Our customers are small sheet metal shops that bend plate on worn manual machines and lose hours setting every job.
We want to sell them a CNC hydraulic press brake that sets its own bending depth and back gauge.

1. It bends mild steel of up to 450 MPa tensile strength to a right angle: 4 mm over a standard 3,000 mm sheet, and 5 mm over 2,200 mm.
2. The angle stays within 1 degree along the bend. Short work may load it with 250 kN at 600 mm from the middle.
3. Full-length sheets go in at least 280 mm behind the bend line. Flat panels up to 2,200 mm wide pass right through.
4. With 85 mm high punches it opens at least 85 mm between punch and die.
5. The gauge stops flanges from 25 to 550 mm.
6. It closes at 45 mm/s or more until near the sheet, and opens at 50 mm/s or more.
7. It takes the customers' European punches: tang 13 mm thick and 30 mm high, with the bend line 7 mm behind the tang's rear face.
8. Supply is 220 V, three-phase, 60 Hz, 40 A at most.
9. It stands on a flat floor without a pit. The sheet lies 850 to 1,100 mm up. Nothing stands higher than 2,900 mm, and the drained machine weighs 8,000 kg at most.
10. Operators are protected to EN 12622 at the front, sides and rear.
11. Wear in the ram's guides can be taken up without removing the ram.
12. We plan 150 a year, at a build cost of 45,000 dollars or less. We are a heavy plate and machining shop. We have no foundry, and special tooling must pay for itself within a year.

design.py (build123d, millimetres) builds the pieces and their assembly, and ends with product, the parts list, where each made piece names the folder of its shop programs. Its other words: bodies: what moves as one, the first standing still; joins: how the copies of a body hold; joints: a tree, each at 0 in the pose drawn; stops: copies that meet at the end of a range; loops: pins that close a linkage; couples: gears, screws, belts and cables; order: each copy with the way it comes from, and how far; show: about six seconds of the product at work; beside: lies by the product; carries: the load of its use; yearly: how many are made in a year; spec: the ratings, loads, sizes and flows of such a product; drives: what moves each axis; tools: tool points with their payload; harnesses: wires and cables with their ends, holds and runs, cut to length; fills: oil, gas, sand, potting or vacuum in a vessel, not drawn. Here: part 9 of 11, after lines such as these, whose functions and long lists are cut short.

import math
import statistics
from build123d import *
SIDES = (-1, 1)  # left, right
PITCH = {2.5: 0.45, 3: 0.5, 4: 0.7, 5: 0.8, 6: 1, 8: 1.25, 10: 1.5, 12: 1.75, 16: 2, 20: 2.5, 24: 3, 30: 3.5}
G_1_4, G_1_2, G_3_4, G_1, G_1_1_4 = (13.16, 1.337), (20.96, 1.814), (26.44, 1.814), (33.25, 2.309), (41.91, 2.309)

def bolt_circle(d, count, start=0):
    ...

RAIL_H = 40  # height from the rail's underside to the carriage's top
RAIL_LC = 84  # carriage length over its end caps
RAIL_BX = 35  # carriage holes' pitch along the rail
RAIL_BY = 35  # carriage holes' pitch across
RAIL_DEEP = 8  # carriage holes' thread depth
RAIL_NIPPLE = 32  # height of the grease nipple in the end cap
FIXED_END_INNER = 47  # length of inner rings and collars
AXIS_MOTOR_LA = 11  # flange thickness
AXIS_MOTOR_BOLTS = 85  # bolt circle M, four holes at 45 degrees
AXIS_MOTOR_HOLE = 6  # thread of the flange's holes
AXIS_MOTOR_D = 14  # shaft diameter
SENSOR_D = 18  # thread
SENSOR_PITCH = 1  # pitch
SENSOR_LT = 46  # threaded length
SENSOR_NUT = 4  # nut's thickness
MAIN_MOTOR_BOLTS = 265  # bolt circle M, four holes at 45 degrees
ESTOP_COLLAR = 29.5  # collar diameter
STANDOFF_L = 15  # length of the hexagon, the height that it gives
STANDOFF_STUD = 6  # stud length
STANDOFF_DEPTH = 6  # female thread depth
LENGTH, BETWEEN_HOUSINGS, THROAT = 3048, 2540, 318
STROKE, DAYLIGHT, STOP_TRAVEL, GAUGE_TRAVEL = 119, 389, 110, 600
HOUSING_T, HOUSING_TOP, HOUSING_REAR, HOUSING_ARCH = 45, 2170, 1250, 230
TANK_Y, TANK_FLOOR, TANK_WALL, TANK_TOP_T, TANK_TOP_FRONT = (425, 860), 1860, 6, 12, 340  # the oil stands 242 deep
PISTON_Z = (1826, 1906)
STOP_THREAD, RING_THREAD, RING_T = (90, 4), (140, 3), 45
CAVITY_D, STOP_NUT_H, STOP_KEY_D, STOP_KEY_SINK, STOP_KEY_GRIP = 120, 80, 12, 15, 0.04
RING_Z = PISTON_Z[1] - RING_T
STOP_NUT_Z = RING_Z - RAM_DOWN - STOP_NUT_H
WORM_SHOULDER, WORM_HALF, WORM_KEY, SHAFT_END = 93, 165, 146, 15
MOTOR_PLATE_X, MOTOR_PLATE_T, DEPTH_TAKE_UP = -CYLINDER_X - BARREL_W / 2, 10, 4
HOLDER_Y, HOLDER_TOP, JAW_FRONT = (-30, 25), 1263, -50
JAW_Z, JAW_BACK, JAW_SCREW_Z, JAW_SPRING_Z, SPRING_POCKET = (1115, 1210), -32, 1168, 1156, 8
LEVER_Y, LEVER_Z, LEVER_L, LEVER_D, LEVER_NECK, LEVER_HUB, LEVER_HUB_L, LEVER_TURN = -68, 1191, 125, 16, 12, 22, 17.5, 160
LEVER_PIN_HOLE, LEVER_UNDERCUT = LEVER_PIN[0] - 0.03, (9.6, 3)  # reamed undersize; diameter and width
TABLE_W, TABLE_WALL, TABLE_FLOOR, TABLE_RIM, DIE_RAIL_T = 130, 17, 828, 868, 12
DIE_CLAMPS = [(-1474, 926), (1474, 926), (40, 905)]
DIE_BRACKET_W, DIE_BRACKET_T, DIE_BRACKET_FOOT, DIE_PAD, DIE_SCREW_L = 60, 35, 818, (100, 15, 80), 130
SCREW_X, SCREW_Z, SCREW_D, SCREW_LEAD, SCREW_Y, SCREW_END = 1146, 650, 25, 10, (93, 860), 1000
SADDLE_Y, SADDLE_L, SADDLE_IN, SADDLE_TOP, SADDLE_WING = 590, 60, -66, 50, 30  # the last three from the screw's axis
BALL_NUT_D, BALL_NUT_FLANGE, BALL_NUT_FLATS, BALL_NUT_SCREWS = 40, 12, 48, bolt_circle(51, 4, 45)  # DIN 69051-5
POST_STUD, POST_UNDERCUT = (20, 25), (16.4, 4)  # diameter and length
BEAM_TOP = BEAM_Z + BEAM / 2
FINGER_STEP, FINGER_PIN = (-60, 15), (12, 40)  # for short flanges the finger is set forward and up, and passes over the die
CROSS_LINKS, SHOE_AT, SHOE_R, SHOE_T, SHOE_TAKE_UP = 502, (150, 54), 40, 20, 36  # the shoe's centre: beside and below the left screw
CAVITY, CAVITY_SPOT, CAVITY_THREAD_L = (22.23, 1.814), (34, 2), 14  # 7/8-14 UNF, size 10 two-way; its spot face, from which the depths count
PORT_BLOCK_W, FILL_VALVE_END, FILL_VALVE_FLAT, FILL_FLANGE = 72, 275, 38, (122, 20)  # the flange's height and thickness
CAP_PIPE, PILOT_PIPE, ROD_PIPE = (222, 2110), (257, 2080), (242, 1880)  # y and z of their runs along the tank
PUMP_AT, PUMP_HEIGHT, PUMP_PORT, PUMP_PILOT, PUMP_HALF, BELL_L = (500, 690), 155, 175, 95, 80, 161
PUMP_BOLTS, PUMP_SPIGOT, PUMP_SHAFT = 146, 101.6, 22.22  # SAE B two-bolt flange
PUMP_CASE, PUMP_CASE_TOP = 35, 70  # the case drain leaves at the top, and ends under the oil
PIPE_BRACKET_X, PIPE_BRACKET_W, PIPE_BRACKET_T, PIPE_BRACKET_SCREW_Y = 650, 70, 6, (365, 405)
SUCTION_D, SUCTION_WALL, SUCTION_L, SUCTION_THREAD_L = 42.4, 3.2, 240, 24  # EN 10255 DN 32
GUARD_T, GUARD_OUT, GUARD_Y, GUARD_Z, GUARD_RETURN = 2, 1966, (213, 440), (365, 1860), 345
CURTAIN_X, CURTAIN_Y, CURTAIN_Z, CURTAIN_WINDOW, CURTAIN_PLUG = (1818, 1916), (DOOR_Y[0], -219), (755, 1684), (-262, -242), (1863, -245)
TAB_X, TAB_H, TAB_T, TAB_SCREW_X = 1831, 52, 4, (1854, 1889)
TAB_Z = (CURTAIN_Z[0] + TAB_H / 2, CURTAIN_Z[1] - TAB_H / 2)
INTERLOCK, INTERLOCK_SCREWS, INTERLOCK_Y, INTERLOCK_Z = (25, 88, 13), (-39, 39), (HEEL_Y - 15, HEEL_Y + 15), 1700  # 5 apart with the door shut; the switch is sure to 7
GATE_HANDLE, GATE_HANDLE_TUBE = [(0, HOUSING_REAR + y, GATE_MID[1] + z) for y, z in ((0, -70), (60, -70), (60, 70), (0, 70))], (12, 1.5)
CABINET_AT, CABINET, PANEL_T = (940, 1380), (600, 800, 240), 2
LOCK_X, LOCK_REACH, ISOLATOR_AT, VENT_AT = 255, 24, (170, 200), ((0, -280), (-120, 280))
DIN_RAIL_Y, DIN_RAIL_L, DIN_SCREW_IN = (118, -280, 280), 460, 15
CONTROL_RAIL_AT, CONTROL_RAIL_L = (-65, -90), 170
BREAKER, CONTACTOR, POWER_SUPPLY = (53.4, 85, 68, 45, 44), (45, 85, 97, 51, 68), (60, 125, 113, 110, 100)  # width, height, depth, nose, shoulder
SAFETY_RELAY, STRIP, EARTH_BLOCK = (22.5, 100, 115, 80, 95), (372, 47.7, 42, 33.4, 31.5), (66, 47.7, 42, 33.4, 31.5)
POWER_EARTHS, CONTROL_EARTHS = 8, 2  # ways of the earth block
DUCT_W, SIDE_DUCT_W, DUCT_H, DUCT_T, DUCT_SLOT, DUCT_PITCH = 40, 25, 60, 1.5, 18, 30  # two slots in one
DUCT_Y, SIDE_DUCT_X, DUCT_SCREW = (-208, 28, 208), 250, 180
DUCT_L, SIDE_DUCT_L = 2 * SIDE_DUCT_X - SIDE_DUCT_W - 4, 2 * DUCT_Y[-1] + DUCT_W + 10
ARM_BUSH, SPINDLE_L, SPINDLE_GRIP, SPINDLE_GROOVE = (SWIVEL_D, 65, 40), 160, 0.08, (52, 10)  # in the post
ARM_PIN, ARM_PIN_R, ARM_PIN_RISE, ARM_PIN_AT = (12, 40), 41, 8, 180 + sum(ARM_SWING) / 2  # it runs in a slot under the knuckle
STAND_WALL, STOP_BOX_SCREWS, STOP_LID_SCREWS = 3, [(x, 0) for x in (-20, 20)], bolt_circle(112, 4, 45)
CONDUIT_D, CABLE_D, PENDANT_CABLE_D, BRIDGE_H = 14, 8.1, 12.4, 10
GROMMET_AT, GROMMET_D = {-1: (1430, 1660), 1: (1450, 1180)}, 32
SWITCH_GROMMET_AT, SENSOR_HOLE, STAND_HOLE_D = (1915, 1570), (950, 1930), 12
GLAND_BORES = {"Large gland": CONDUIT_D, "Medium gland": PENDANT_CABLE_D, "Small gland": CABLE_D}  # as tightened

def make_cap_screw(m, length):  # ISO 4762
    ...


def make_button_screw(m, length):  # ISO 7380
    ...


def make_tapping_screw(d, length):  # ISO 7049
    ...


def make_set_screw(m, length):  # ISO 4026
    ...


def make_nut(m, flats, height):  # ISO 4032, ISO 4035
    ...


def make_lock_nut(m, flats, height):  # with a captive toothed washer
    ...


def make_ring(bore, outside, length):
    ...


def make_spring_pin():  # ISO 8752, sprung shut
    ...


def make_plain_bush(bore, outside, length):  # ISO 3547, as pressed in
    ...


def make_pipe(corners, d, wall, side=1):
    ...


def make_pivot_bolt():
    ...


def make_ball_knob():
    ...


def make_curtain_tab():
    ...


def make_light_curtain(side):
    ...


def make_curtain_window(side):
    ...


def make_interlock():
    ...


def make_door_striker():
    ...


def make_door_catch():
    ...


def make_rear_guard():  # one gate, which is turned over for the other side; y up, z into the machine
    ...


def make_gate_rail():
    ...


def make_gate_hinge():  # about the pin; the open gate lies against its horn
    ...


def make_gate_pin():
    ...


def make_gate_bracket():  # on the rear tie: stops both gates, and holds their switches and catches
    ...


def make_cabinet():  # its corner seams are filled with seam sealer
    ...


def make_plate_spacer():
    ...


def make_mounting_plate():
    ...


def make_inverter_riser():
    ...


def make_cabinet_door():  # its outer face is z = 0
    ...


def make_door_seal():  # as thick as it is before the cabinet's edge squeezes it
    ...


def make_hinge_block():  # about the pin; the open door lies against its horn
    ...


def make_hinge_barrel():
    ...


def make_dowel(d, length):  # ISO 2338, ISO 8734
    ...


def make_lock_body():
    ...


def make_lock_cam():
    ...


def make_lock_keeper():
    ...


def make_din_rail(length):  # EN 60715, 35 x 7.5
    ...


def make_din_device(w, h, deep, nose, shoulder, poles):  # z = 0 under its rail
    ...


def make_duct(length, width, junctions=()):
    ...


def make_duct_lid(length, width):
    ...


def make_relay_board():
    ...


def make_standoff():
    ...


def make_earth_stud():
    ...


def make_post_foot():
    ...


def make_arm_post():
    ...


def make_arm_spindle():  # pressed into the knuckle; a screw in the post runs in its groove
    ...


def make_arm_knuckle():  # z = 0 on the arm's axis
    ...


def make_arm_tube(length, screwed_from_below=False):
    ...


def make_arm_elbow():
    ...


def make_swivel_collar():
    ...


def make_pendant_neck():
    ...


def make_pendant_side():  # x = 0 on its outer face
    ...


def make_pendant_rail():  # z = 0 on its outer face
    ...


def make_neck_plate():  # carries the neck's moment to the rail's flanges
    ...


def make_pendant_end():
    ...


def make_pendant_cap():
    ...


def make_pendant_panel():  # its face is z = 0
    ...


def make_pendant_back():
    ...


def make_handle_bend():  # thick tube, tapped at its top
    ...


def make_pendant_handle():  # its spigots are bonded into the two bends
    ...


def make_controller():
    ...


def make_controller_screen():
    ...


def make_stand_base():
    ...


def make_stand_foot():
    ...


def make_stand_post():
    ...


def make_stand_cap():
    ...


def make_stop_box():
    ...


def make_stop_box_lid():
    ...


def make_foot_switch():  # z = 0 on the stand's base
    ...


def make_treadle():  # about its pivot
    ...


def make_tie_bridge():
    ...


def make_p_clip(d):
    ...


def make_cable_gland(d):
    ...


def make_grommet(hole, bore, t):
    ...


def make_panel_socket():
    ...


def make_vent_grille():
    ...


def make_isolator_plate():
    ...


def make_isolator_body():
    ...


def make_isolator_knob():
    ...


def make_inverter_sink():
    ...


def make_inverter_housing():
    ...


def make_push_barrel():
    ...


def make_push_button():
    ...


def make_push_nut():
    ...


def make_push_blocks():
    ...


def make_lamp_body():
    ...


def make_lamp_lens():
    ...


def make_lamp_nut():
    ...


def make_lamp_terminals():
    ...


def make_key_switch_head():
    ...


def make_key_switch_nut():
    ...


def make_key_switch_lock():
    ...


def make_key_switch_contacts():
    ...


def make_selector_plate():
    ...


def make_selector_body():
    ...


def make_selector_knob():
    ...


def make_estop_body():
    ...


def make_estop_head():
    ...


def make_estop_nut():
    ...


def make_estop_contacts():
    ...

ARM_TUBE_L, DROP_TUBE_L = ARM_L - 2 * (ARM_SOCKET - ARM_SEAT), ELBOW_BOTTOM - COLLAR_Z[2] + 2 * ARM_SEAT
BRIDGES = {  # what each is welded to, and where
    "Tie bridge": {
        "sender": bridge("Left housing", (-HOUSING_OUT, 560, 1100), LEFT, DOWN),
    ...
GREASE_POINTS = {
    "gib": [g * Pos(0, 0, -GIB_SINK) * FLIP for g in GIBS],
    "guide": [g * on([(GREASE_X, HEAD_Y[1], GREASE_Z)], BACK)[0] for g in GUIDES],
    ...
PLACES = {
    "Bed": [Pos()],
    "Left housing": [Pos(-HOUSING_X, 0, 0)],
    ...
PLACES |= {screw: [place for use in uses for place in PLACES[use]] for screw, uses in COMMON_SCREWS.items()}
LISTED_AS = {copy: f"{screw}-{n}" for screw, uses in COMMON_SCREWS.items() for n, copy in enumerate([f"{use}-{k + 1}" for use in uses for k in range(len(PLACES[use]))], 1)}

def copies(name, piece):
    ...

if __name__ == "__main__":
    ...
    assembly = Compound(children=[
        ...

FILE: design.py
        *copies("Pivot bolt", make_pivot_bolt()),  # Pivot bolt
        *copies("Pivot knob", make_ball_knob()),  # Pivot knob
        *copies("Curtain tab", make_curtain_tab()),  # Curtain tab
        *copies("Curtain sender", make_light_curtain(-1)),  # Curtain sender
        *copies("Sender window", make_curtain_window(-1)),  # Sender window
        *copies("Curtain receiver", make_light_curtain(1)),  # Curtain receiver
        *copies("Receiver window", make_curtain_window(1)),  # Receiver window
        *copies("Door magnet", make_interlock()),  # Door magnet
        *copies("Door switch", make_interlock()),  # Door switch
        *copies("Door switch screw", make_button_screw(4, 10)),  # Door switch screw
        *copies("Door striker", make_door_striker()),  # Door striker
        *copies("Door catch", make_door_catch()),  # Door catch
        # Rear guard and cabinet
        *copies("Rear guard", make_rear_guard()),  # Rear guard
        *copies("Gate rail", make_gate_rail()),  # Gate rail
        *copies("Gate handle", make_pipe(GATE_HANDLE, *GATE_HANDLE_TUBE)),  # Gate handle
        *copies("Gate pin", make_gate_pin()),  # Gate pin
        *copies("Gate hinge", make_gate_hinge()),  # Gate hinge
        *copies("Gate bracket", make_gate_bracket()),  # Gate bracket
        *copies("Cabinet", make_cabinet()),  # Cabinet
        *copies("Plate spacer", make_plate_spacer()),  # Plate spacer
        *copies("Mounting plate", make_mounting_plate()),  # Mounting plate
        *copies("Cabinet bolt", make_cap_screw(8, 35)),  # Cabinet bolt
        *copies("Hinge block", make_hinge_block()),  # Hinge block
        *copies("Hinge pin", make_dowel(8, 50)),  # Hinge pin
        *copies("Hinge barrel", make_hinge_barrel()),  # Hinge barrel
        *copies("Cabinet door", make_cabinet_door()),  # Cabinet door
        *copies("Cabinet seal", make_door_seal()),  # Cabinet seal
        *copies("Cabinet lock", make_lock_body()),  # Cabinet lock
        *copies("Cabinet lock cam", make_lock_cam()),  # Cabinet lock cam
        *copies("Cabinet lock nut", make_nut(22, 27, 5)),  # Cabinet lock nut
        *copies("Lock keeper", make_lock_keeper()),  # Lock keeper
        *copies("Cabinet fan", make_vent_grille()),  # Cabinet fan
        *copies("Isolator plate", make_isolator_plate()),  # Isolator plate
        *copies("Isolator", make_isolator_body()),  # Isolator
        *copies("Isolator knob", make_isolator_knob()),  # Isolator knob
        *copies("Cam switch screw", make_button_screw(4, 12)),  # Cam switch screw
        *copies("DIN rail", make_din_rail(DIN_RAIL_L)),  # DIN rail
        *copies("Short DIN rail", make_din_rail(CONTROL_RAIL_L)),  # Short DIN rail
        *copies("Pump breaker", make_din_device(*BREAKER, 3)),  # Pump breaker
        *copies("Control breaker", make_din_device(*BREAKER, 3)),  # Control breaker
        *copies("Pump contactor", make_din_device(*CONTACTOR, 4)),  # Pump contactor
        *copies("Axis contactor", make_din_device(*CONTACTOR, 4)),  # Axis contactor
        *copies("Power supply", make_din_device(*POWER_SUPPLY, 4)),  # Power supply
        *copies("Safety relay", make_din_device(*SAFETY_RELAY, 4)),  # Safety relay
        *copies("Terminal strip", make_din_device(*STRIP, 60)),  # Terminal strip
        *copies("Earth block", make_din_device(*EARTH_BLOCK, POWER_EARTHS + CONTROL_EARTHS)),  # Earth block
        *copies("Duct", make_duct(DUCT_L, DUCT_W)),  # Duct
        *copies("Side duct", make_duct(SIDE_DUCT_L, SIDE_DUCT_W, DUCT_Y)),  # Side duct
        *copies("Duct lid", make_duct_lid(DUCT_L, DUCT_W)),  # Duct lid
        *copies("Side duct lid", make_duct_lid(SIDE_DUCT_L, SIDE_DUCT_W)),  # Side duct lid
        *copies("Board standoff", make_standoff()),  # Board standoff
        *copies("Relay board", make_relay_board()),  # Relay board
        *copies("Board screw", make_cap_screw(3, 6)),  # Board screw
        *copies("Earth stud", make_earth_stud()),  # Earth stud
        *copies("Earth nut", make_lock_nut(6, 10, 5.7)),  # Earth nut
        *copies("Inverter sink", make_inverter_sink()),  # Inverter sink
        *copies("Inverter", make_inverter_housing()),  # Inverter
        *copies("Inverter riser", make_inverter_riser()),  # Inverter riser
        *copies("Inverter screw", make_cap_screw(4, 70)),  # Inverter screw
        # Arm and pendant
        *copies("Post foot", make_post_foot()),  # Post foot
        *copies("Arm post", make_arm_post()),  # Arm post
        *copies("Arm bush", make_plain_bush(*ARM_BUSH)),  # Arm bush
        *copies("Arm stop pin", make_dowel(*ARM_PIN)),  # Arm stop pin
        *copies("Arm spindle", make_arm_spindle()),  # Arm spindle
        *copies("Arm knuckle", make_arm_knuckle()),  # Arm knuckle
        *copies("Arm tube", make_arm_tube(ARM_TUBE_L, screwed_from_below=True)),  # Arm tube
        *copies("Arm elbow", make_arm_elbow()),  # Arm elbow
        *copies("Drop tube", make_arm_tube(DROP_TUBE_L)),  # Drop tube
        *copies("Swivel collar", make_swivel_collar()),  # Swivel collar
        *copies("Pendant neck", make_pendant_neck()),  # Pendant neck
        *copies("Neck plate", make_neck_plate()),  # Neck plate
        *copies("Pendant side", make_pendant_side()),  # Pendant side
        *copies("Pendant rail", make_pendant_rail()),  # Pendant rail
        *copies("Pendant end", make_pendant_end()),  # Pendant end
        *copies("Pendant cap", make_pendant_cap()),  # Pendant cap
        *copies("Pendant panel", make_pendant_panel()),  # Pendant panel
        *copies("Pendant back", make_pendant_back()),  # Pendant back
        *copies("Pendant back screw", make_tapping_screw(4.2, 9.5)),  # Pendant back screw
        *copies("Pendant handle", make_pendant_handle()),  # Pendant handle
        *copies("Handle bend", make_handle_bend()),  # Handle bend
        *copies("Controller", make_controller()),  # Controller
        *copies("Controller screen", make_controller_screen()),  # Controller screen
        *copies("Controller nut", make_nut(4, 7, 3.2)),  # Controller nut
        *copies("Push button", make_push_barrel()),  # Push button
        *copies("Red button", make_push_button()),  # Red button
        *copies("Green button", make_push_button()),  # Green button
        *copies("Amber button", make_push_button()),  # Amber button
        *copies("Push button nut", make_push_nut()),  # Push button nut
        *copies("Push button contacts", make_push_blocks()),  # Push button contacts
        *copies("Power lamp", make_lamp_body()),  # Power lamp
        *copies("Power lamp lens", make_lamp_lens()),  # Power lamp lens
        *copies("Power lamp nut", make_lamp_nut()),  # Power lamp nut
        *copies("Power lamp terminals", make_lamp_terminals()),  # Power lamp terminals
        *copies("Key switch", make_key_switch_head()),  # Key switch
        *copies("Key switch nut", make_key_switch_nut()),  # Key switch nut
        *copies("Key switch lock", make_key_switch_lock()),  # Key switch lock
        *copies("Key switch contacts", make_key_switch_contacts()),  # Key switch contacts
        *copies("Selector plate", make_selector_plate()),  # Selector plate
        *copies("Selector", make_selector_body()),  # Selector
        *copies("Selector knob", make_selector_knob()),  # Selector knob
        *copies("Emergency stop", make_estop_body()),  # Emergency stop
        *copies("Emergency stop head", make_estop_head()),  # Emergency stop head
        *copies("Emergency stop nut", make_estop_nut()),  # Emergency stop nut
        *copies("Emergency stop contacts", make_estop_contacts()),  # Emergency stop contacts

        *copies("Emergency stop disc", make_ring(ESTOP_COLLAR + 0.5, 60, 0.5)),  # Emergency stop disc
        # Pedal stand
        *copies("Stand base", make_stand_base()),  # Stand base
        *copies("Stand foot", make_stand_foot()),  # Stand foot
        *copies("Stand post", make_stand_post()),  # Stand post
        *copies("Stand cap", make_stand_cap()),  # Stand cap
        *copies("Stop box", make_stop_box()),  # Stop box
        *copies("Stop box lid", make_stop_box_lid()),  # Stop box lid
        *copies("Stop lid screw", make_cap_screw(4, 25)),  # Stop lid screw
        *copies("Foot switch", make_foot_switch()),  # Foot switch
        *copies("Treadle", make_treadle()),  # Treadle
        *copies("Foot switch screw", make_button_screw(6, 20)),  # Foot switch screw
        # Cable holders
        *copies("Tie bridge", make_tie_bridge()),  # Tie bridge
        *copies("Guard tie bridge", make_tie_bridge()),  # Guard tie bridge
        *copies("Cabinet tie bridge", make_tie_bridge()),  # Cabinet tie bridge
        *copies("Pendant tie bridge", make_tie_bridge()),  # Pendant tie bridge
        *copies("Lip clip", make_p_clip(CONDUIT_D)),  # Lip clip
        *copies("Lip clip nut", make_nut(6, 10, 5.2)),  # Lip clip nut
        *copies("Grommet", make_grommet(GROMMET_D, 22, GUARD_T)),  # Grommet
        *copies("Large gland", make_cable_gland(GLAND_BORES["Large gland"])),  # Large gland
        *copies("Medium gland", make_cable_gland(GLAND_BORES["Medium gland"])),  # Medium gland
        *copies("Small gland", make_cable_gland(GLAND_BORES["Small gland"])),  # Small gland
        *copies("Cable gland nut", make_nut(20, 24, 5)),  # Cable gland nut
        *copies("Stand grommet", make_grommet(STAND_HOLE_D, 8, STAND_WALL)),  # Stand grommet
        *copies("Stand socket", make_panel_socket()),  # Stand socket
        # Screws that serve in several places
        *copies("M4x8 button screw", make_button_screw(4, 8)),  # M4x8 button screw
        *copies("M5x12 button screw", make_button_screw(5, 12)),  # M5x12 button screw
        *copies("M6x8 set screw", make_set_screw(6, 8)),  # M6x8 set screw
        *copies("M8x16 set screw", make_set_screw(8, 16)),  # M8x16 set screw
        *copies("M6x12 cap screw", make_cap_screw(6, 12)),  # M6x12 cap screw
        *copies("M6x20 cap screw", make_cap_screw(6, 20)),  # M6x20 cap screw
        *copies("M6x25 cap screw", make_cap_screw(6, 25)),  # M6x25 cap screw
        *copies("M6x40 cap screw", make_cap_screw(6, 40)),  # M6x40 cap screw
        *copies("M8x16 cap screw", make_cap_screw(8, 16)),  # M8x16 cap screw
        *copies("M8x20 cap screw", make_cap_screw(8, 20)),  # M8x20 cap screw
        *copies("M10x30 cap screw", make_cap_screw(10, 30)),  # M10x30 cap screw
        *copies("M10x50 cap screw", make_cap_screw(10, 50)),  # M10x50 cap screw
        *copies("M12x30 cap screw", make_cap_screw(12, 30)),  # M12x30 cap screw
        *copies("M12x35 cap screw", make_cap_screw(12, 35)),  # M12x35 cap screw
        *copies("M16x50 cap screw", make_cap_screw(16, 50)),  # M16x50 cap screw
        *copies("M16x90 cap screw", make_cap_screw(16, 90)),  # M16x90 cap screw
        *copies("M16x120 cap screw", make_cap_screw(16, 120)),  # M16x120 cap screw
        *copies("4x28 spring pin", make_spring_pin()),  # 4x28 spring pin
    ])


# ---- The product

S235, S355, C45, CRMO, DC01 = "mild steel S235", "structural steel S355", "steel C45", "alloy steel 42CrMo4", "steel DC01"
FREE_CUTTING, PIPE_STEEL, BRONZE, ALUMINIUM = "free-cutting steel 11SMnPb30", S235, "bronze CuSn12", "aluminium 6061-T6"
CREAM, BLUE, GREY, WHITE = "#cfd2c6 paint", "#2f6490 paint", "#c6c9d6 paint", "#dcdfe8 paint"
BLACK, BRIGHT, ZINC = "blackened steel", "ground steel", "zinc steel"


def made(folder, material, finish, **more):
    return {"folder": folder, "material": material, "finish": finish, **more}


def bought(name, material, finish, grams, **more):
    return {"bought": name, "material": material, "finish": finish, "grams": grams, **more}


def thread(is_male, size, start, end):
    d, pitch = size if isinstance(size, tuple) else (size, PITCH[size])
    return {"male": is_male, "d": d, "pitch": pitch, "from": list(start), "to": list(end)}


def male(size, z0, z1):
    return thread(True, size, (0, 0, z0), (0, 0, z1))


def female(size, z0, z1):
    return thread(False, size, (0, 0, z0), (0, 0, z1))


def fitting(name, grams, pipe_thread):
    return bought(name, FREE_CUTTING, ZINC, grams, threads=[male(pipe_thread, 0, -12)])


def cartridge(name, grams):
    return bought(name, C45, ZINC, grams, threads=[male(CAVITY, 0, -13)])


def every(*names):
    """The copies of pieces; a name with its number stands for that one copy."""
    return [LISTED_AS.get(copy, copy) for name in names for copy in ([f"{name}-{k + 1}" for k in range(len(PLACES[name]))] if name in PLACES else [name])]


def place_of(copy):
    piece, number = copy.rsplit("-", 1)
    return PLACES[piece][int(number) - 1]


def share(k, count, *names):
    """The kth of count equal shares of those copies: the left (0) or right (1) of two, say."""
    return [copy for name in names for n in [len(PLACES[name]) // count] for copy in every(name)[k * n:k * n + n]]


def nipples(point):
    served = [name for name, places in GREASE_POINTS.items() for _ in places]
    return [copy for copy, name in zip(every("Grease nipple"), served) if name == point]


def joined(how, *pairs):
    """Joins the copies of two pieces in the order in which they are placed."""
    return [[a[k * len(a) // n], b[k * len(b) // n], how] for a, b in [map(every, pair) for pair in pairs] for n in [max(len(a), len(b))] for k in range(n)]


def bridges_on(*bases):
    """The tie bridges that are welded to those copies."""
    return [copy for piece, bridges in BRIDGES.items() for copy, (base, place) in zip(every(piece), bridges.values()) if base in bases]


def put(way, travel, *names):
    """One step for each piece, or for each list of pieces that come as one."""
    return [{"put": every(*name) if isinstance(name, list) else every(name), "from": list(way), "travel": travel} for name in names]


def endwise(travel, *names):
    """Steps in which each copy comes along its own z axis, from above it or, with a negative travel, from below."""
    steps = []
    for name in names:
        ways = {}
        for copy in every(*name) if isinstance(name, list) else every(name):
            way = Plane(place_of(copy)).z_dir * math.copysign(1, travel)
            ways.setdefault(tuple(round(v, 6) + 0 for v in way), []).append(copy)
        steps += [{"put": group, "from": list(way), "travel": abs(travel)} for way, group in ways.items()]
    return steps


def sideways(travel, *names):
    """Steps in which the left copies come from the left and the right ones from the right; with a negative travel, from the middle."""
    return [step for name in names for k, s in enumerate(SIDES) for step in put((s * math.copysign(1, travel), 0, 0), abs(travel), share(k, 2, name))]


def then(move, steps):
    """The same steps, copy by copy, with one more move on the way out; its x counts away from the machine's middle."""
    return [{"put": [copy], "path": [[v * step["travel"] for v in step["from"]], [move[0] * math.copysign(1, place_of(copy).position.X), *move[1:]]]}
            for step in steps for copy in step["put"]]


def off_axis(y, z, steps):
    """Likewise, with a move away from an axis along x."""
    return [new for step in steps for copy in step["put"] for p in [place_of(copy).position] for new in then((0, p.Y - y, p.Z - z), [{**step, "put": [copy]}])]


def past_bracket(steps):
    """What lies under the flange of a pipe bracket is lowered beside it and pushed in along the pipe."""
    def way_in(copy, step):
        x, _, z = place_of(copy).position
        if not TANK_FLOOR < z < HOUSING_TOP:
            return {**step, "put": [copy]}
        beside = math.copysign(PIPE_BRACKET_W, x - math.copysign(PIPE_BRACKET_X, x))
        return {"put": [copy], "path": [[v * step["travel"] for v in step["from"]], [beside, 0, 0], [0, 0, 400]]}

    return [way_in(copy, step) for step in steps for copy in step["put"]]


def aside(name, way, travel, steps):
    return [{"group": name, "steps": steps}, *put(way, travel, "@" + name)]


def joint(name, kind, base, place, span=None, moves=None, **more):
    """A joint on the z axis of a place. It moves the body of its own name, unless another is given."""
    frame = Plane(place)
    return {"name": name, "type": kind, "on": base, "moves": moves or name, "at": list(frame.origin), "axis": list(frame.z_dir), **({"range": list(span)} if span else {}), **more}


def stop(name, at, a, b):
    return {"joint": name, "at": at, "between": [a, b]}


PIECES = {
    "Bed": made("bed", S235, CREAM),
    "Left housing": made("left_housing", S235, CREAM),
    "Right housing": made("right_housing", S235, CREAM),
    "Throat doubler": made("throat_doubler", S235, CREAM),
    "Outer doubler": made("outer_doubler", S235, CREAM),
    "Left head plate": made("left_head_plate", S235, CREAM),
    "Right head plate": made("right_head_plate", S235, CREAM),
    "Front foot": made("front_foot", S235, CREAM),
    "Rear foot": made("rear_foot", S235, CREAM),
    "Gusset": made("gusset", S235, CREAM),
    "Rear tie": made("rear_tie", S235, CREAM),
    "Tank": made("tank", S235, CREAM),
    "Tank baffle": made("tank_baffle", S235, CREAM),
    "Tank top": made("tank_top", S235, CREAM),
    "Fill stub": made("fill_stub", S235, CREAM),
    "Relief drop pipe": made("relief_drop_pipe", PIPE_STEEL, "steel"),
    "Drain nipple": made("drain_nipple", S235, CREAM, threads=[male(G_3_4, -30, -43)]),
    "Levelling screw": {"bought": "ISO4762 M24x80"},
    "Bed plug": bought("ribbed plug for a 38 mm hole", "LDPE", "black plastic", 8),
    "Lid gasket": made("lid_gasket", "rubber NBR", "black rubber"),
    "Tank lid": made("tank_lid", S235, CREAM),
    "Breather": bought("filler breather G1, 10 micron", "PA6", "black plastic", 90, threads=[male(G_1, 0, -12)]),
    "Sight glass": bought("oil level gauge 127 mm centres, M10", "aluminium and clear pa6", "black", 149,
        threads=[thread(True, (10, 1.5), (0, -63.5, 0), (0, -63.5, -21)), thread(True, (10, 1.5), (0, 63.5, 0), (0, 63.5, -21))]),
    "Drain valve": bought("ball valve G3/4, female, lever, DN 20, 30 bar", "brass", "nickel", 260,
        threads=[thread(False, (26.44, 1.814), (-31, 0, 0), (-17, 0, 0)), thread(False, (26.44, 1.814), (31, 0, 0), (17, 0, 0))]),
    "Drain valve handle": bought("ball valve G3/4, female, lever, DN 20, 30 bar", "steel", "red", 70),
    "Ram": made("ram", S355, CREAM),
    "Cylinder cover": made("cylinder_cover", DC01, BLUE),
    "Cover plug": bought("plug button for a 38 mm hole", "mild steel", "nickel", 12),
    "Cross cover": made("cross_cover", DC01, BLUE),
    "Cover cleat": made("cover_cleat", S235, CREAM),
    "Lifting pin": made("lifting_pin", C45, ZINC, threads=[male(12, -3, -20)]),
    "Guide way": made("guide_way", C45, BRIGHT),
    "Guide keeper": made("guide_keeper", C45, CREAM),
    "Guide liner": made("guide_liner", BRONZE, "bronze"),
    "Liner screw": {"bought": "ISO10642 M6x16"},  # in thread locker
    "Guide gib": made("guide_gib", BRONZE, "bronze"),
    "Gib screw": {"bought": "ISO4026 M12x60"},
    "Gib nut": {"bought": "ISO4035 M12"},
    "Grease nipple": bought("grease nipple DIN 71412 A M6", FREE_CUTTING, ZINC, 3, threads=[male(6, 0, -5.5)]),
    "Torque tube": made("torque_tube", S355, CREAM),
    "Tube end": made("tube_end", S355, CREAM),
    "Tube bush": made("tube_bush", BRONZE, "bronze"),
    "Tube shim": made("tube_shim", DC01, "steel"),
    "Swing arm": made("swing_arm", S355, CREAM),
    "Trunnion": made("trunnion", C45, BLACK),
    "Link": made("link", C45, BLACK),
    "Link bush": bought("plain bush 40 x 44 x 40, PTFE-lined steel", "mild steel", "tin-plated steel", 80),
    "Ram lug": made("ram_lug", S235, CREAM),
    "Lug head cheek": made("lug_head_cheek", S235, CREAM),
    "Lug tip cheek": made("lug_tip_cheek", S235, CREAM),
    "Link pin": made("link_pin", CRMO, BRIGHT),
    "Eccentric pin": made("eccentric_pin", CRMO, BRIGHT),
    "Pin screw": bought("socket screw with locking flange M8 x 25, class 12.9", CRMO, BLACK, 17, threads=[male(8, 0, -25)]),
    "Left barrel": made("left_barrel", C45, CREAM),
    "Right barrel": made("right_barrel", C45, CREAM),
    "Cylinder bolt": {"bought": "ISO4762 M24x100"},
    "Gland": made("gland", C45, BLACK),
    "Rod wiper": bought("rod wiper 160 x 172 x 7", "rubber PU", "blue rubber", 20),
    "Rod seal": bought("U-cup seal 160 x 175 x 10, 400 bar", "rubber PU", "blue rubber", 40),
    "Rod guide ring": bought("guide tape 25 x 2.5 for a 160 rod", "PTFE", "brown plastic", 95),
    "Gland O-ring": {"bought": "ORING 171x5", "material": "rubber NBR"},
    "Stem seal": bought("U-cup seal 95 x 110 x 10, 400 bar", "rubber PU", "blue rubber", 24),
    "Piston": made("piston", C45, "chrome", threads=[female(RING_THREAD, RING_Z, PISTON_Z[1])]),
    "Piston seal": bought("compound piston seal 180 x 164 x 16, 400 bar", "rubber NBR", "black rubber", 85),
    "Piston guide ring": bought("guide tape 25 x 2.5 for a 180 bore", "PTFE", "brown plastic", 105),
    "Rod seat": made("rod_seat", C45, BRIGHT),
    "Front rod keeper": made("front_rod_keeper", C45, BLACK),
    "Rear rod keeper": made("rear_rod_keeper", C45, BLACK),
    "Stop ring": made("stop_ring", CRMO, BRIGHT, threads=[male(RING_THREAD, 0, RING_T)]),
    "Stop key": made("stop_key", C45, BRIGHT),
    "Stop nut": made("stop_nut", CRMO, BRIGHT, threads=[female(STOP_THREAD, 0, STOP_NUT_H)]),
    "Stop screw": made("stop_screw", CRMO, BRIGHT, threads=[male(STOP_THREAD, STOP_NUT_Z + 2, STOP_NUT_Z + STOP_NUT_H + STOP_TRAVEL - 8)]),
    "Thrust washer": made("thrust_washer", "bronze CuAl10", "bronze"),
    "Wheel key": bought("key DIN 6885 A 18 x 11 x 32", C45, "steel", 44),
    "Worm wheel": made("worm_wheel", BRONZE, "bronze"),
    "Thrust bearing": bought("cylindrical roller thrust bearing 81208, 40 x 68 x 19, 255 kN static", "bearing steel 100Cr6", "steel", 165),
    "Thrust bearing race": bought("cylindrical roller thrust bearing 81208, 40 x 68 x 19, 255 kN static", "bearing steel 100Cr6", "steel", 85),
    "Bearing shim": made("bearing_shim", C45, BRIGHT),
    "Worm box": made("worm_box", S355, CREAM),
    "Worm box bush": made("worm_box_bush", BRONZE, "bronze"),
    "Worm": made("worm", CRMO, BRIGHT),
    "Worm bearing inner": {"bought": "BEARING 6204"},
    "Worm bearing outer": {"bought": "BEARING 6204"},
    "Bearing cap": made("bearing_cap", C45, BLACK),
    "Bearing cap screw": {"bought": "ISO4762 M4x16"},
    "Cross shaft": made("cross_shaft", C45, BRIGHT),
    "Shaft key": bought("key DIN 6885 A 5 x 5 x 25", C45, "steel", 5),
    "Coupling flange": made("coupling_flange", C45, BLACK),
    "Coupling screw": {"bought": "ISO4762 M5x16"},  # in thread locker
    "Shaft hanger": made("shaft_hanger", S235, CREAM),
    "Hanger bush": bought("plain bush 20 x 23 x 25, PTFE-lined steel", "mild steel", "tin-plated steel", 19),
    "Motor plate": made("motor_plate", S235, CREAM),
    "Motor plate screw": bought("socket screw with locking flange M10 x 25, class 12.9", CRMO, BLACK, 29, threads=[male(10, 0, -25)]),
    "Chain cover": made("chain_cover", DC01, CREAM),
    "Chain cover wall": made("chain_cover_wall", DC01, CREAM),
    "Chain cover end": made("chain_cover_end", DC01, CREAM),
    "Cover pillar": made("cover_pillar", FREE_CUTTING, ZINC, threads=[male(8, -2, -MOTOR_PLATE_T)]),
    "Sensor plate": made("sensor_plate", DC01, ZINC),
    "Sensor plate screw": {"bought": "ISO4762 M10x16"},
    "Sensor flag": made("sensor_flag", DC01, ZINC),
    "Holder body": made("holder_body", C45, BLACK),
    "Holder wedge": made("holder_wedge", C45, BRIGHT),
    "Holder clamp": made("holder_clamp", C45, BLACK),
    "Clamp screw": {"bought": "ISO4762 M10x40"},
    "Holder jaw": made("holder_jaw", C45, BLACK, threads=[thread(False, 12, (0, JAW_FRONT, LEVER_Z), (0, JAW_BACK, LEVER_Z))]),
    "Jaw spring": bought("compression spring 1.2 x 10, 5 turns, 22 free", "spring steel", "steel", 1.3),
    "Lever screw": made("lever_screw", CRMO, BLACK, threads=[male(12, -LEVER_HUB_L - LEVER_UNDERCUT[1], LEVER_Y - HOLDER_Y[0])]),
    "Lever stop pin": bought("hardened dowel pin ISO 8734 6 x 24", "bearing steel 100Cr6", BLACK, 5),  # shut in between hub and holder body
    "Clamp lever": made("clamp_lever", FREE_CUTTING, BLACK),
    "Punch": made("punch", CRMO, BRIGHT),
    "Table": made("table", C45, BRIGHT),
    "Crown wedge": made("crown_wedge", C45, BRIGHT),
    "Crown dial": made("crown_dial", FREE_CUTTING, ZINC),
    "Crown screw": {"bought": "ISO4762 M12x60"},
    "Jack screw": {"bought": "ISO4026 M10x25"},
    "Die rail": made("die_rail", C45, BRIGHT),
    "Table end plate": made("table_end_plate", S235, ZINC),
    "Die": made("die", CRMO, BRIGHT, threads=[thread(False, 12, (s * LENGTH / 2, 0, 0), (s * (LENGTH / 2 - 24), 0, 0)) for s in SIDES]),
    "End die bracket": made("end_die_bracket", C45, BLACK,
        threads=[thread(False, 16, (0, -TABLE_W / 2 - DIE_BRACKET_T, DIE_CLAMPS[0][1]), (0, -TABLE_W / 2 - 1, DIE_CLAMPS[0][1]))]),
    "Middle die bracket": made("middle_die_bracket", C45, BLACK,
        threads=[thread(False, 16, (0, -TABLE_W / 2 - DIE_BRACKET_T, DIE_CLAMPS[2][1]), (0, -TABLE_W / 2 - 1, DIE_CLAMPS[2][1]))]),
    "Die pad": made("die_pad", C45, BLACK),
    "Die screw": made("die_screw", C45, BLACK, threads=[male(16, 0, 70)]),
    "Die set screw": {"bought": "ISO4026 M16x55"},
    "Die chain": bought("roller chain 06B-1, 96 links, endless", C45, BLACK, 375),
    "Left shelf": made("left_shelf", S235, CREAM),
    "Right shelf": made("right_shelf", S235, CREAM),
    "Gauge rail": bought("profile rail and carriage 25, standard, 820 long, 26.5 kN", "bearing steel", "ground steel", 2630),
    "Gauge carriage": bought("profile rail and carriage 25, standard, 820 long, 26.5 kN", "bearing steel", "ground steel", 510,
        threads=[*[thread(False, 6, (u * RAIL_BX / 2, v * RAIL_BY / 2, RAIL_H), (u * RAIL_BX / 2, v * RAIL_BY / 2, RAIL_H - RAIL_DEEP)) for u in SIDES for v in SIDES],
        thread(False, 6, (RAIL_LC / 2, 0, RAIL_NIPPLE), (RAIL_LC / 2 - 7, 0, RAIL_NIPPLE))]),
    "Gauge buffer": bought("ring buffer 26 x 20 with steel sleeve for M12, 90 Shore A", "rubber PU", "black rubber", 16),
    "Ball screw": bought("ball screw 25 x 10, 923 long, with flanged nut", "bearing steel", BRIGHT, 3100,
        threads=[male((20, 1), SCREW_Y[1] + FIXED_END_INNER - 2, SCREW_Y[1] + FIXED_END_INNER + 13)]),
    "Ball nut": bought("ball screw 25 x 10, 923 long, with flanged nut", "bearing steel", BRIGHT, 600,
        threads=[thread(False, 6, (0, -BALL_NUT_FLATS / 2, BALL_NUT_FLANGE / 2), (0, 7 - BALL_NUT_FLATS / 2, BALL_NUT_FLANGE / 2))]),
    "Fixed support": bought("fixed screw support BK20, block 88 x 60, axis 34 high", "steel C45", "blackened steel", 1035),
    "Fixed support bearing": bought("fixed screw support BK20, block 88 x 60, axis 34 high", "bearing steel", "ground steel", 123),
    "Bearing lock nut": bought("bearing lock nut M20 x 1", C45, BLACK, 40, threads=[female((20, 1), 0, 11)]),
    "Free support": bought("free screw support BF20, block 88 x 60, axis 34 high", "steel C45", "blackened steel", 686),
    "Free support bearing": bought("free screw support BF20, block 88 x 60, axis 34 high", "bearing steel", "ground steel", 70),
    "Support screw": {"bought": "ISO4762 M8x60"},
    "Gauge saddle": made("gauge_saddle", C45, BLACK, threads=[female(POST_STUD[0], SADDLE_TOP, BALL_NUT_D / 2)]),
    "Carriage screw": {"bought": "ISO4762 M6x30"},
    "Gauge post": made("gauge_post", C45, BLACK, threads=[male(POST_STUD[0], -POST_UNDERCUT[1], -POST_STUD[1]), male(30, 86, BEAM_TOP + 22 - SCREW_Z - SADDLE_TOP)]),
    "Post nut": {"bought": "ISO4035 M30"},
    "Gauge beam": made("gauge_beam", S235, "black paint"),
    "Beam sleeve": made("beam_sleeve", S235, "black paint"),
    "Bar block": made("bar_block", S235, "black paint"),
    "Bar set screw": {"bought": "ISO4026 M10x12"},
    "Finger bar": made("finger_bar", C45, BLACK),
    "Finger holder": made("finger_holder", C45, "#b8b25c yellow zinc"),
    "Gauge finger": made("gauge_finger", C45, BLACK),
    "Finger pivot": bought("shoulder screw ISO 7379 12 x 40, M10", "alloy steel 42CrMo4", BLACK, 60, threads=[male(10, -FINGER_PIN[1], -FINGER_PIN[1] - 16)]),
    "Screw roof": made("screw_roof", DC01, BLUE),
    "Motor bracket": made("motor_bracket", S235, CREAM),
    "Axis motor": bought("IEC induction motor 71 B14, 0.37 kW, 1650 rpm, 220 V 60 Hz", "aluminium", "grey paint", 5460,
        threads=[thread(False, (6, 1), (30.05, 30.05, 0), (30.05, 30.05, -11)), thread(False, (6, 1), (-30.05, 30.05, 0), (-30.05, 30.05, -11)),
        thread(False, (6, 1), (-30.05, -30.05, 0), (-30.05, -30.05, -11)), thread(False, (6, 1), (30.05, -30.05, 0), (30.05, -30.05, -11))]),
    "Axis motor shaft": bought("IEC induction motor 71 B14, 0.37 kW, 1650 rpm, 220 V 60 Hz", "steel C45", "steel", 540,
        threads=[thread(False, (5, 0.8), (0, 0, 30), (0, 0, 20))]),
    "Brake motor": bought("IEC brake motor 71 B14, 0.37 kW, 1650 rpm, 220 V 60 Hz, spring brake 4 N m, 24 V 20 W", "aluminium", "grey paint", 7400,
        threads=[thread(False, AXIS_MOTOR_HOLE, (x, y, 0), (x, y, -AXIS_MOTOR_LA)) for x, y in bolt_circle(AXIS_MOTOR_BOLTS, 4, 45)]),
    "Brake motor shaft": bought("IEC brake motor 71 B14, 0.37 kW, 1650 rpm, 220 V 60 Hz, spring brake 4 N m, 24 V 20 W", "steel C45", "steel", 700,
        threads=[thread(False, (5, 0.8), (0, 0, 30), (0, 0, 20))]),
    "Large sprocket": bought("sprocket 06B-1, 19 teeth, bore 15, keyed", C45, BLACK, 330, threads=[thread(False, 5, (-SHAFT_END / 2, 0, 14), (-23, 0, 14))]),
    "Small sprocket": bought("sprocket 06B-1, 13 teeth, bore 14, keyed", C45, BLACK, 110, threads=[thread(False, 5, (-AXIS_MOTOR_D / 2, 0, 14), (-14, 0, 14))]),
    "Sprocket set screw": {"bought": "ISO4026 M5x6"},  # in thread locker
    "Motor chain": bought("roller chain 06B-1, 50 links", C45, BLACK, 195),
    "Cross chain": bought(f"roller chain 06B-1, {CROSS_LINKS} links", C45, BLACK, 1960),
    "Drive guard pillar": made("drive_guard_pillar", FREE_CUTTING, ZINC, threads=[male(8, -2, -MOTOR_PLATE_T)]),
    "Drive guard": made("drive_guard", DC01, CREAM),
    "Chain guard": made("chain_guard", DC01, CREAM),
    "Chain shoe": made("chain_shoe", "UHMW-PE", "green plastic"),
    "Shoe washer": bought("large washer ISO 7093 M6", "mild steel", ZINC, 2.8),
    "Shoe nut": {"bought": "ISO7040 M6"},
    "Encoder bracket": made("encoder_bracket", DC01, ZINC),
    "Encoder": bought("multi-turn absolute encoder 58 hollow 15, RS-485, 24 V", "aluminium", "aluminium", 240),
    "Encoder shaft": bought("multi-turn absolute encoder 58 hollow 15, RS-485, 24 V", "stainless steel", "steel", 60, threads=[thread(False, (3, 0.5), (0, 7.5, 6), (0, 13, 6))]),
    "Encoder screw": {"bought": "ISO4762 M2.5x6"},
    "Encoder set screw": {"bought": "ISO4026 M3x5"},
    "Sensor tab": made("sensor_tab", DC01, ZINC),
    "Sensor tab screw": {"bought": "ISO4762 M5x12"},
    "Limit sensor": bought("inductive sensor M18, flush, 5 mm, PNP 24 V, plug M12", "brass, nickel plated", "nickel", 55,
        threads=[thread(True, (18, 1), (0, 0, 0), (0, 0, -46))]),
    "Mute sensor": bought("safety inductive sensor M18, flush, 5 mm, two OSSD, 24 V, plug M12", "brass, nickel plated", "nickel", 70, threads=[male((SENSOR_D, SENSOR_PITCH), 0, -SENSOR_LT)]),
    "Sensor nut": bought("thin nut M18 x 1 for a sensor", "brass", "nickel", 8, threads=[female((SENSOR_D, SENSOR_PITCH), 0, SENSOR_NUT)]),
    "Manifold": made("manifold", C45, BLACK),
    "Manifold bolt": {"bought": "ISO4762 M10x140"},
    "Drain O-ring": {"bought": "ORING 16x2.5", "material": "rubber NBR"},
    "Manifold plug": fitting("screw plug DIN 908 G1/4 with seal", 15, G_1_4),
    "Valve O-ring": {"bought": "ORING 10.5x1.5", "material": "rubber NBR"},
    "Approach throttle": bought("sandwich throttle and check valve NG10, meter-out on B, 315 bar", "cast iron", BLACK, 2300),
    "Main valve": bought("directional valve NG10, 4/3 centred, open centre, 24 V dc, 120 L/min", "cast iron", "dark grey paint", 3200),
    "Main valve solenoids": bought("directional valve NG10, 4/3 centred, open centre, 24 V dc, 120 L/min", "steel and copper", "black", 1905),
    "Main valve screw": {"bought": "ISO4762 M6x110"},
    "Counterbalance valve": cartridge("counterbalance cartridge valve size 10, set to 45 bar", 190),
    "Descent valve": cartridge("solenoid poppet cartridge valve size 10, normally shut, with position switch, 24 V 20 W", 450),
    "Holding block": made("holding_block", C45, BLACK),
    "Holding block bolt": {"bought": "ISO4762 M10x130"},
    "Holding valve": cartridge("solenoid poppet cartridge valve size 10, normally shut, free reverse flow, with position switch, 24 V 14 W", 450),
    "Rod relief valve": cartridge("direct-acting relief cartridge valve size 10, leak-free poppet, 40 L/min, set to 250 bar and sealed", 190),
    "Check valve": cartridge("check cartridge valve size 10, 60 L/min", 90),
    "Relief valve": cartridge("relief cartridge valve size 10, set to 225 bar", 190),
    "Fill valve": bought("prefill valve DN 40, flanged, pilot-operated, 250 bar", C45, ZINC, 3300,
                         threads=[thread(False, line, (FILL_VALVE_FLAT, 0, z), (FILL_VALVE_FLAT - 15, 0, z)) for (z, _), line in ((CAP_PIPE, G_1_2), (PILOT_PIPE, G_1_4))]),
    "Rod sleeve": made("rod_sleeve", C45, "steel"),
    "Rod sleeve O-ring": {"bought": "ORING 21x2.5", "material": "rubber NBR"},
    "Fill sleeve": made("fill_sleeve", C45, "steel"),
    "Fill sleeve O-ring": {"bought": "ORING 51x2.5", "material": "rubber NBR"},
    "Fill hose": bought("oil suction hose 60 x 70, 72 long", "rubber NBR", "black rubber", 95),
    "Hose clip": bought("worm drive hose clip 60-80", "stainless steel", "steel", 25),
    "Pipe coupling": fitting("cutting ring stud coupling 16S G1/2", 140, G_1_2),
    "Pilot coupling": fitting("cutting ring stud coupling 8S G1/4", 55, G_1_4),
    "Return coupling": fitting("cutting ring stud coupling 22L G3/4", 180, G_3_4),
    "Tank coupling": fitting("cutting ring stud coupling 16S G1/2, bored through", 125, G_1_2),
    "Return elbow": fitting("cutting ring stud elbow 22L G3/4", 330, G_3_4),
    "Sensing elbow": fitting("cutting ring adjustable stud elbow 8S G1/4", 110, G_1_4),
    "Left cap pipe": made("left_cap_pipe", PIPE_STEEL, ZINC),
    "Right cap pipe": made("right_cap_pipe", PIPE_STEEL, ZINC),
    "Left pilot pipe": made("left_pilot_pipe", PIPE_STEEL, ZINC),
    "Right pilot pipe": made("right_pilot_pipe", PIPE_STEEL, ZINC),
    "Left rod pipe": made("left_rod_pipe", PIPE_STEEL, ZINC),
    "Right rod pipe": made("right_rod_pipe", PIPE_STEEL, ZINC),
    "Pressure pipe": made("pressure_pipe", PIPE_STEEL, ZINC),
    "Return pipe": made("return_pipe", PIPE_STEEL, ZINC),
    "Gauge pipe": made("gauge_pipe", PIPE_STEEL, CREAM),
    "Sensing pipe": made("sensing_pipe", PIPE_STEEL, ZINC),
    "Case drain pipe": made("case_drain_pipe", PIPE_STEEL, ZINC),
    "Pipe bracket": made("pipe_bracket", S235, CREAM),
    "Pilot clamp pad": made("pilot_clamp_pad", S235, CREAM),
    "Rod clamp pad": made("rod_clamp_pad", S235, CREAM),
    "Large pipe clamp": bought("half of a pipe clamp DIN 3015-1, 16 mm", "PP", "green plastic", 9),
    "Small pipe clamp": bought("half of a pipe clamp DIN 3015-1, 8 mm", "PP", "green plastic", 7),
    "Twin pipe clamp": bought("twin pipe clamp half DIN 3015-3, 8 + 8", "PP", "green plastic", 10),
    "Return filter": bought("tank-top return filter with an outlet tube to 200 deep, 60 L/min, G3/4, 10 micron", "aluminium and pa6", "aluminium", 900,
        threads=[thread(False, (26.44, 1.814), (67, 0, 29.4), (53, 0, 29.4))]),
    "Bell housing": bought("bell housing with foot, IEC 132 B5 to SAE B, 161 long", "aluminium", "aluminium", 5600,
        threads=[*[thread(False, 12, (s * PUMP_BOLTS / 2, 0, 0), (s * PUMP_BOLTS / 2, 0, 22))
        for s in SIDES], *[thread(False, 12, (x, y, BELL_L), (x, y, BELL_L - 20)) for x, y in bolt_circle(MAIN_MOTOR_BOLTS, 4, 45)]]),
    "Pump": bought("axial piston pump 28 cm3, SAE B, 280 bar, power-limited, remote pressure control", "cast iron", "dark grey paint", 15000,
        threads=[thread(False, line, (0, y, -z), (0, y - math.copysign(16, y), -z))
        for line, y, z in ((G_1_2, PUMP_HALF, PUMP_PORT), (G_1_1_4, -PUMP_HALF, PUMP_PORT), (G_1_4, PUMP_HALF + 25, PUMP_PILOT), (G_1_2, PUMP_CASE_TOP, PUMP_CASE))]),
    "Pump shaft": bought("axial piston pump 28 cm3, SAE B, 280 bar, power-limited, remote pressure control", CRMO, "steel", 360),
    "Jaw coupling": bought("jaw coupling size 38, bores 38 and 22.22, keyed", "cast iron", BLACK, 2600),
    "Pump motor": bought("IEC induction motor 132M B5, 7.5 kW, 1750 rpm, 220 V 60 Hz", "aluminium", "grey paint", 41860),
    "Pump motor shaft": bought("IEC induction motor 132M B5, 7.5 kW, 1750 rpm, 220 V 60 Hz", "steel C45", "steel", 4140,
        threads=[thread(False, (12, 1.75), (0, 0, 80), (0, 0, 56))]),
    "Suction pipe": made("suction_pipe", PIPE_STEEL, "steel", threads=[male(G_1_1_4, 0, 20), male(G_1_1_4, SUCTION_L, SUCTION_L - 20)]),
    "Suction strainer": bought("suction strainer G1 1/4, 125 micron, 90 L/min", "stainless steel", "stainless steel", 320, threads=[female(G_1_1_4, -18, 0)]),
    "Suction gasket": made("suction_gasket", "rubber NBR", "black rubber"),
    "Suction cover": made("suction_cover", S235, CREAM),
    "Gauge block": made("gauge_block", C45, BLACK),
    "Gauge block bolt": {"bought": "ISO4762 M8x100"},
    "Pressure gauge": bought("pressure gauge 100 mm, back entry G1/4, 400 bar", "stainless steel", "chrome", 780, threads=[male(G_1_4, 0, -12)]),
    "Pressure gauge face": bought("pressure gauge 100 mm, back entry G1/4, 400 bar", "aluminium", "white paint", 20),
    "Pressure valve": cartridge("pilot relief cartridge valve size 10 with knob, 20 to 202 bar", 210),
    "Pressure knob": bought("pilot relief cartridge valve size 10 with knob, 20 to 202 bar", "PA6", "black plastic", 10),
    "Gauge box wall": made("gauge_box_wall", DC01, CREAM),
    "Gauge box": made("gauge_box", DC01, CREAM),
    "Left guard": made("left_guard", DC01, BLUE),
    "Right guard": made("right_guard", DC01, BLUE),
    "Guard floor": made("guard_floor", DC01, BLUE),
    "Guard roof": made("guard_roof", DC01, BLUE),
    "Guard lip": made("guard_lip", DC01, BLUE),
    "Lower socket": made("lower_socket", S235, BLUE),
    "Upper socket": made("upper_socket", S235, BLUE),
    "Door skin": made("door_skin", DC01, BLUE),
    "Door stile": made("door_stile", S235, BLUE),
    "Door rail": made("door_rail", S235, BLUE),
    "Door rib": made("door_rib", S235, BLUE),
    "Pivot lug": made("pivot_lug", S235, BLUE),
    "Pivot bolt": made("pivot_bolt", FREE_CUTTING, ZINC),
    "Pivot knob": bought("ball knob 25 with stud M6 x 15", "phenolic", "black plastic", 16, threads=[male(6, 0, -18)]),
    "Curtain tab": made("curtain_tab", S235, BLUE),
    "Curtain sender": bought("safety light curtain sender, type 4, 14 mm, floating blanking, 900 high, 24 V 5 W", "aluminium", "#e8dc28 paint", 3400,
        threads=[thread(False, 8, (-x, CURTAIN_Y[0], z), (-x, CURTAIN_Y[0] + 14, z)) for x in TAB_SCREW_X for z in TAB_Z]),
    "Sender window": bought("safety light curtain sender, type 4, 14 mm, floating blanking, 900 high, 24 V 5 W", "PMMA", "black plastic", 65),
    "Curtain receiver": bought("safety light curtain receiver, type 4, 14 mm, floating blanking, 900 high, 24 V 5 W", "aluminium", "#e8dc28 paint", 3400,
        threads=[thread(False, 8, (x, CURTAIN_Y[0], z), (x, CURTAIN_Y[0] + 14, z)) for x in TAB_SCREW_X for z in TAB_Z]),
    "Receiver window": bought("safety light curtain receiver, type 4, 14 mm, floating blanking, 900 high, 24 V 5 W", "PMMA", "black plastic", 65),
    "Door magnet": bought("coded actuator 88 x 25 x 13 for a safety switch", "PBT", "black plastic", 45,
        threads=[thread(False, 4, (0, y, 0), (0, y, 10)) for y in INTERLOCK_SCREWS]),
    "Door switch": bought("coded safety switch 88 x 25 x 13, 24 V, two channels", "PBT", "black plastic", 60,
        threads=[thread(False, 4, (0, y, 0), (0, y, 10)) for y in INTERLOCK_SCREWS]),
    "Door switch screw": {"bought": "ISO7380 M4x10"},
    "Door striker": made("door_striker", DC01, BLUE),
    "Door catch": bought("ferrite pot magnet 32 x 15, M5, 70 N", "mild steel", "black paint", 60, threads=[female(5, 0, 12)]),
    "Rear guard": made("rear_guard", DC01, BLUE),
    "Gate rail": made("gate_rail", S235, BLUE),
    "Gate handle": made("gate_handle", PIPE_STEEL, BLUE),
    "Gate pin": made("gate_pin", S235, BLUE),
    "Gate hinge": made("gate_hinge", S235, CREAM),
    "Gate bracket": made("gate_bracket", DC01, CREAM),
    "Cabinet": made("cabinet", DC01, CREAM),
    "Plate spacer": made("plate_spacer", FREE_CUTTING, ZINC),
    "Mounting plate": made("mounting_plate", S235, ZINC),
    "Cabinet bolt": {"bought": "ISO4762 M8x35"},
    "Hinge block": made("hinge_block", S235, CREAM),
    "Hinge pin": {"bought": "ISO2338 8x50"},
    "Hinge barrel": made("hinge_barrel", S235, CREAM),
    "Cabinet door": made("cabinet_door", DC01, CREAM),
    "Cabinet seal": bought("self-adhesive foam strip 10 x 6, 2.8 m", "foam EPDM", "black rubber", 25),
    "Cabinet lock": bought("quarter-turn cabinet lock, square 8", "zinc alloy", "chrome", 45, threads=[male((22, 1.5), -PANEL_T, 4 - LOCK_REACH)]),
    "Cabinet lock cam": bought("quarter-turn cabinet lock, square 8", "mild steel", ZINC, 45),
    "Cabinet lock nut": bought("quarter-turn cabinet lock, square 8", "mild steel", ZINC, 10, threads=[female((22, 1.5), 0, 5)]),
    "Lock keeper": made("lock_keeper", S235, CREAM),
    "Cabinet fan": bought("cabinet filter fan, cut-out 124, 55 m3/h, 230 V 19 W", "abs v0", "light grey plastic", 1000),
    "Isolator plate": bought("main switch-disconnector 63 A, 3-pole, padlockable at 0, plate 64 x 64", "abs", "yellow plastic", 24),
    "Isolator": bought("main switch-disconnector 63 A, 3-pole, padlockable at 0, plate 64 x 64", "pa6", "black plastic", 144,
        threads=[thread(False, (4, 0.7), (-24, -24, -2), (-24, -24, -14)), thread(False, (4, 0.7), (-24, 24, -2), (-24, 24, -14)),
        thread(False, (4, 0.7), (24, -24, -2), (24, -24, -14)), thread(False, (4, 0.7), (24, 24, -2), (24, 24, -14))]),
    "Isolator knob": bought("main switch-disconnector 63 A, 3-pole, padlockable at 0, plate 64 x 64", "pa6", "red plastic", 18),
    "Cam switch screw": {"bought": "ISO7380 M4x12"},
    "DIN rail": bought("DIN rail 35 x 7.5, 460 long", "mild steel", ZINC, 160),
    "Short DIN rail": bought("DIN rail 35 x 7.5, 170 long", "mild steel", ZINC, 60),
    "Pump breaker": bought("motor circuit breaker, 3-pole, 24 to 32 A", "PA6", "light grey plastic", 360),
    "Control breaker": bought("circuit breaker, 3-pole, C10", "PA6", "light grey plastic", 340),
    "Pump contactor": bought("contactor 32 A, 3-pole, coil 24 V dc", "PA6", "dark grey plastic", 540),
    "Axis contactor": bought("contactor 9 A, 3-pole, coil 24 V dc", "PA6", "dark grey plastic", 480),
    "Power supply": bought("DIN rail power supply 24 V 10 A, 240 W", "aluminium", "aluminium", 1000),
    "Safety relay": bought("safety relay 24 V, two channels, 3 NO", "PA6", "yellow plastic", 190),
    "Terminal strip": bought("strip of DIN rail terminals, 372 long: four of 10 mm2, the rest 4 and 2.5 mm2", "PA6", "grey plastic", 580),  # drawn at one pitch

    "Earth block": bought("DIN rail earth terminal block, 10 ways, 10 mm2", "PA6", "green plastic", 150),
    "Duct": bought("slotted wiring duct 40 x 60, 471 long", "PVC", "grey plastic", 100),
    "Side duct": bought("slotted wiring duct 25 x 60, 466 long", "PVC", "grey plastic", 80),
    "Duct lid": bought("lid for a wiring duct 40, 471 long", "PVC", "grey plastic", 52),
    "Side duct lid": bought("lid for a wiring duct 25, 466 long", "PVC", "grey plastic", 37),
    "Board standoff": bought("male-female hexagon standoff M3 x 15 + 6, 5.5 across flats, brass", "brass", "brass", 3.3,
        threads=[male(3, -0.75, -STANDOFF_STUD), female(3, STANDOFF_L, STANDOFF_L - STANDOFF_DEPTH)]),
    "Relay board": made("relay_board", "FR4", "green plastic"),
    "Board screw": {"bought": "ISO4762 M3x6"},
    "Earth stud": {"bought": "STUD M6x16"},
    "Earth nut": bought("nut M6 with captive toothed lock washer", "mild steel", ZINC, 2.7, threads=[female(6, 0, 5.7)]),
    "Inverter sink": bought("frequency inverter 0.75 kW, 230 V, 4.2 A, 72 x 143 x 138", "aluminium", "aluminium", 495),
    "Inverter": bought("frequency inverter 0.75 kW, 230 V, 4.2 A, 72 x 143 x 138", "pc-abs v0", "dark grey plastic", 605),
    "Inverter riser": made("inverter_riser", S235, ZINC),
    "Inverter screw": {"bought": "ISO4762 M4x70"},
    "Post foot": made("post_foot", S235, GREY),
    "Arm post": made("arm_post", S355, GREY),
    "Arm bush": bought("plain bush 60 x 65 x 40, PTFE-lined steel", "mild steel", ZINC, 150),
    "Arm stop pin": bought("hardened dowel pin ISO 8734 12 x 40", "bearing steel 100Cr6", BLACK, 35),
    "Arm spindle": made("arm_spindle", S355, BLACK),
    "Arm knuckle": made("arm_knuckle", ALUMINIUM, GREY),
    "Arm tube": made("arm_tube", ALUMINIUM, WHITE),
    "Arm elbow": made("arm_elbow", ALUMINIUM, GREY),
    "Drop tube": made("drop_tube", ALUMINIUM, WHITE),
    "Swivel collar": made("swivel_collar", ALUMINIUM, GREY),
    "Pendant neck": made("pendant_neck", ALUMINIUM, GREY),
    "Neck plate": made("neck_plate", S235, WHITE),
    "Pendant side": made("pendant_side", DC01, WHITE),
    "Pendant rail": made("pendant_rail", DC01, WHITE),
    "Pendant end": made("pendant_end", S235, WHITE),
    "Pendant cap": made("pendant_cap", "acrylic", "#d8343c plastic"),
    "Pendant panel": made("pendant_panel", DC01, "#cfd2da paint"),
    "Pendant back": made("pendant_back", DC01, WHITE),
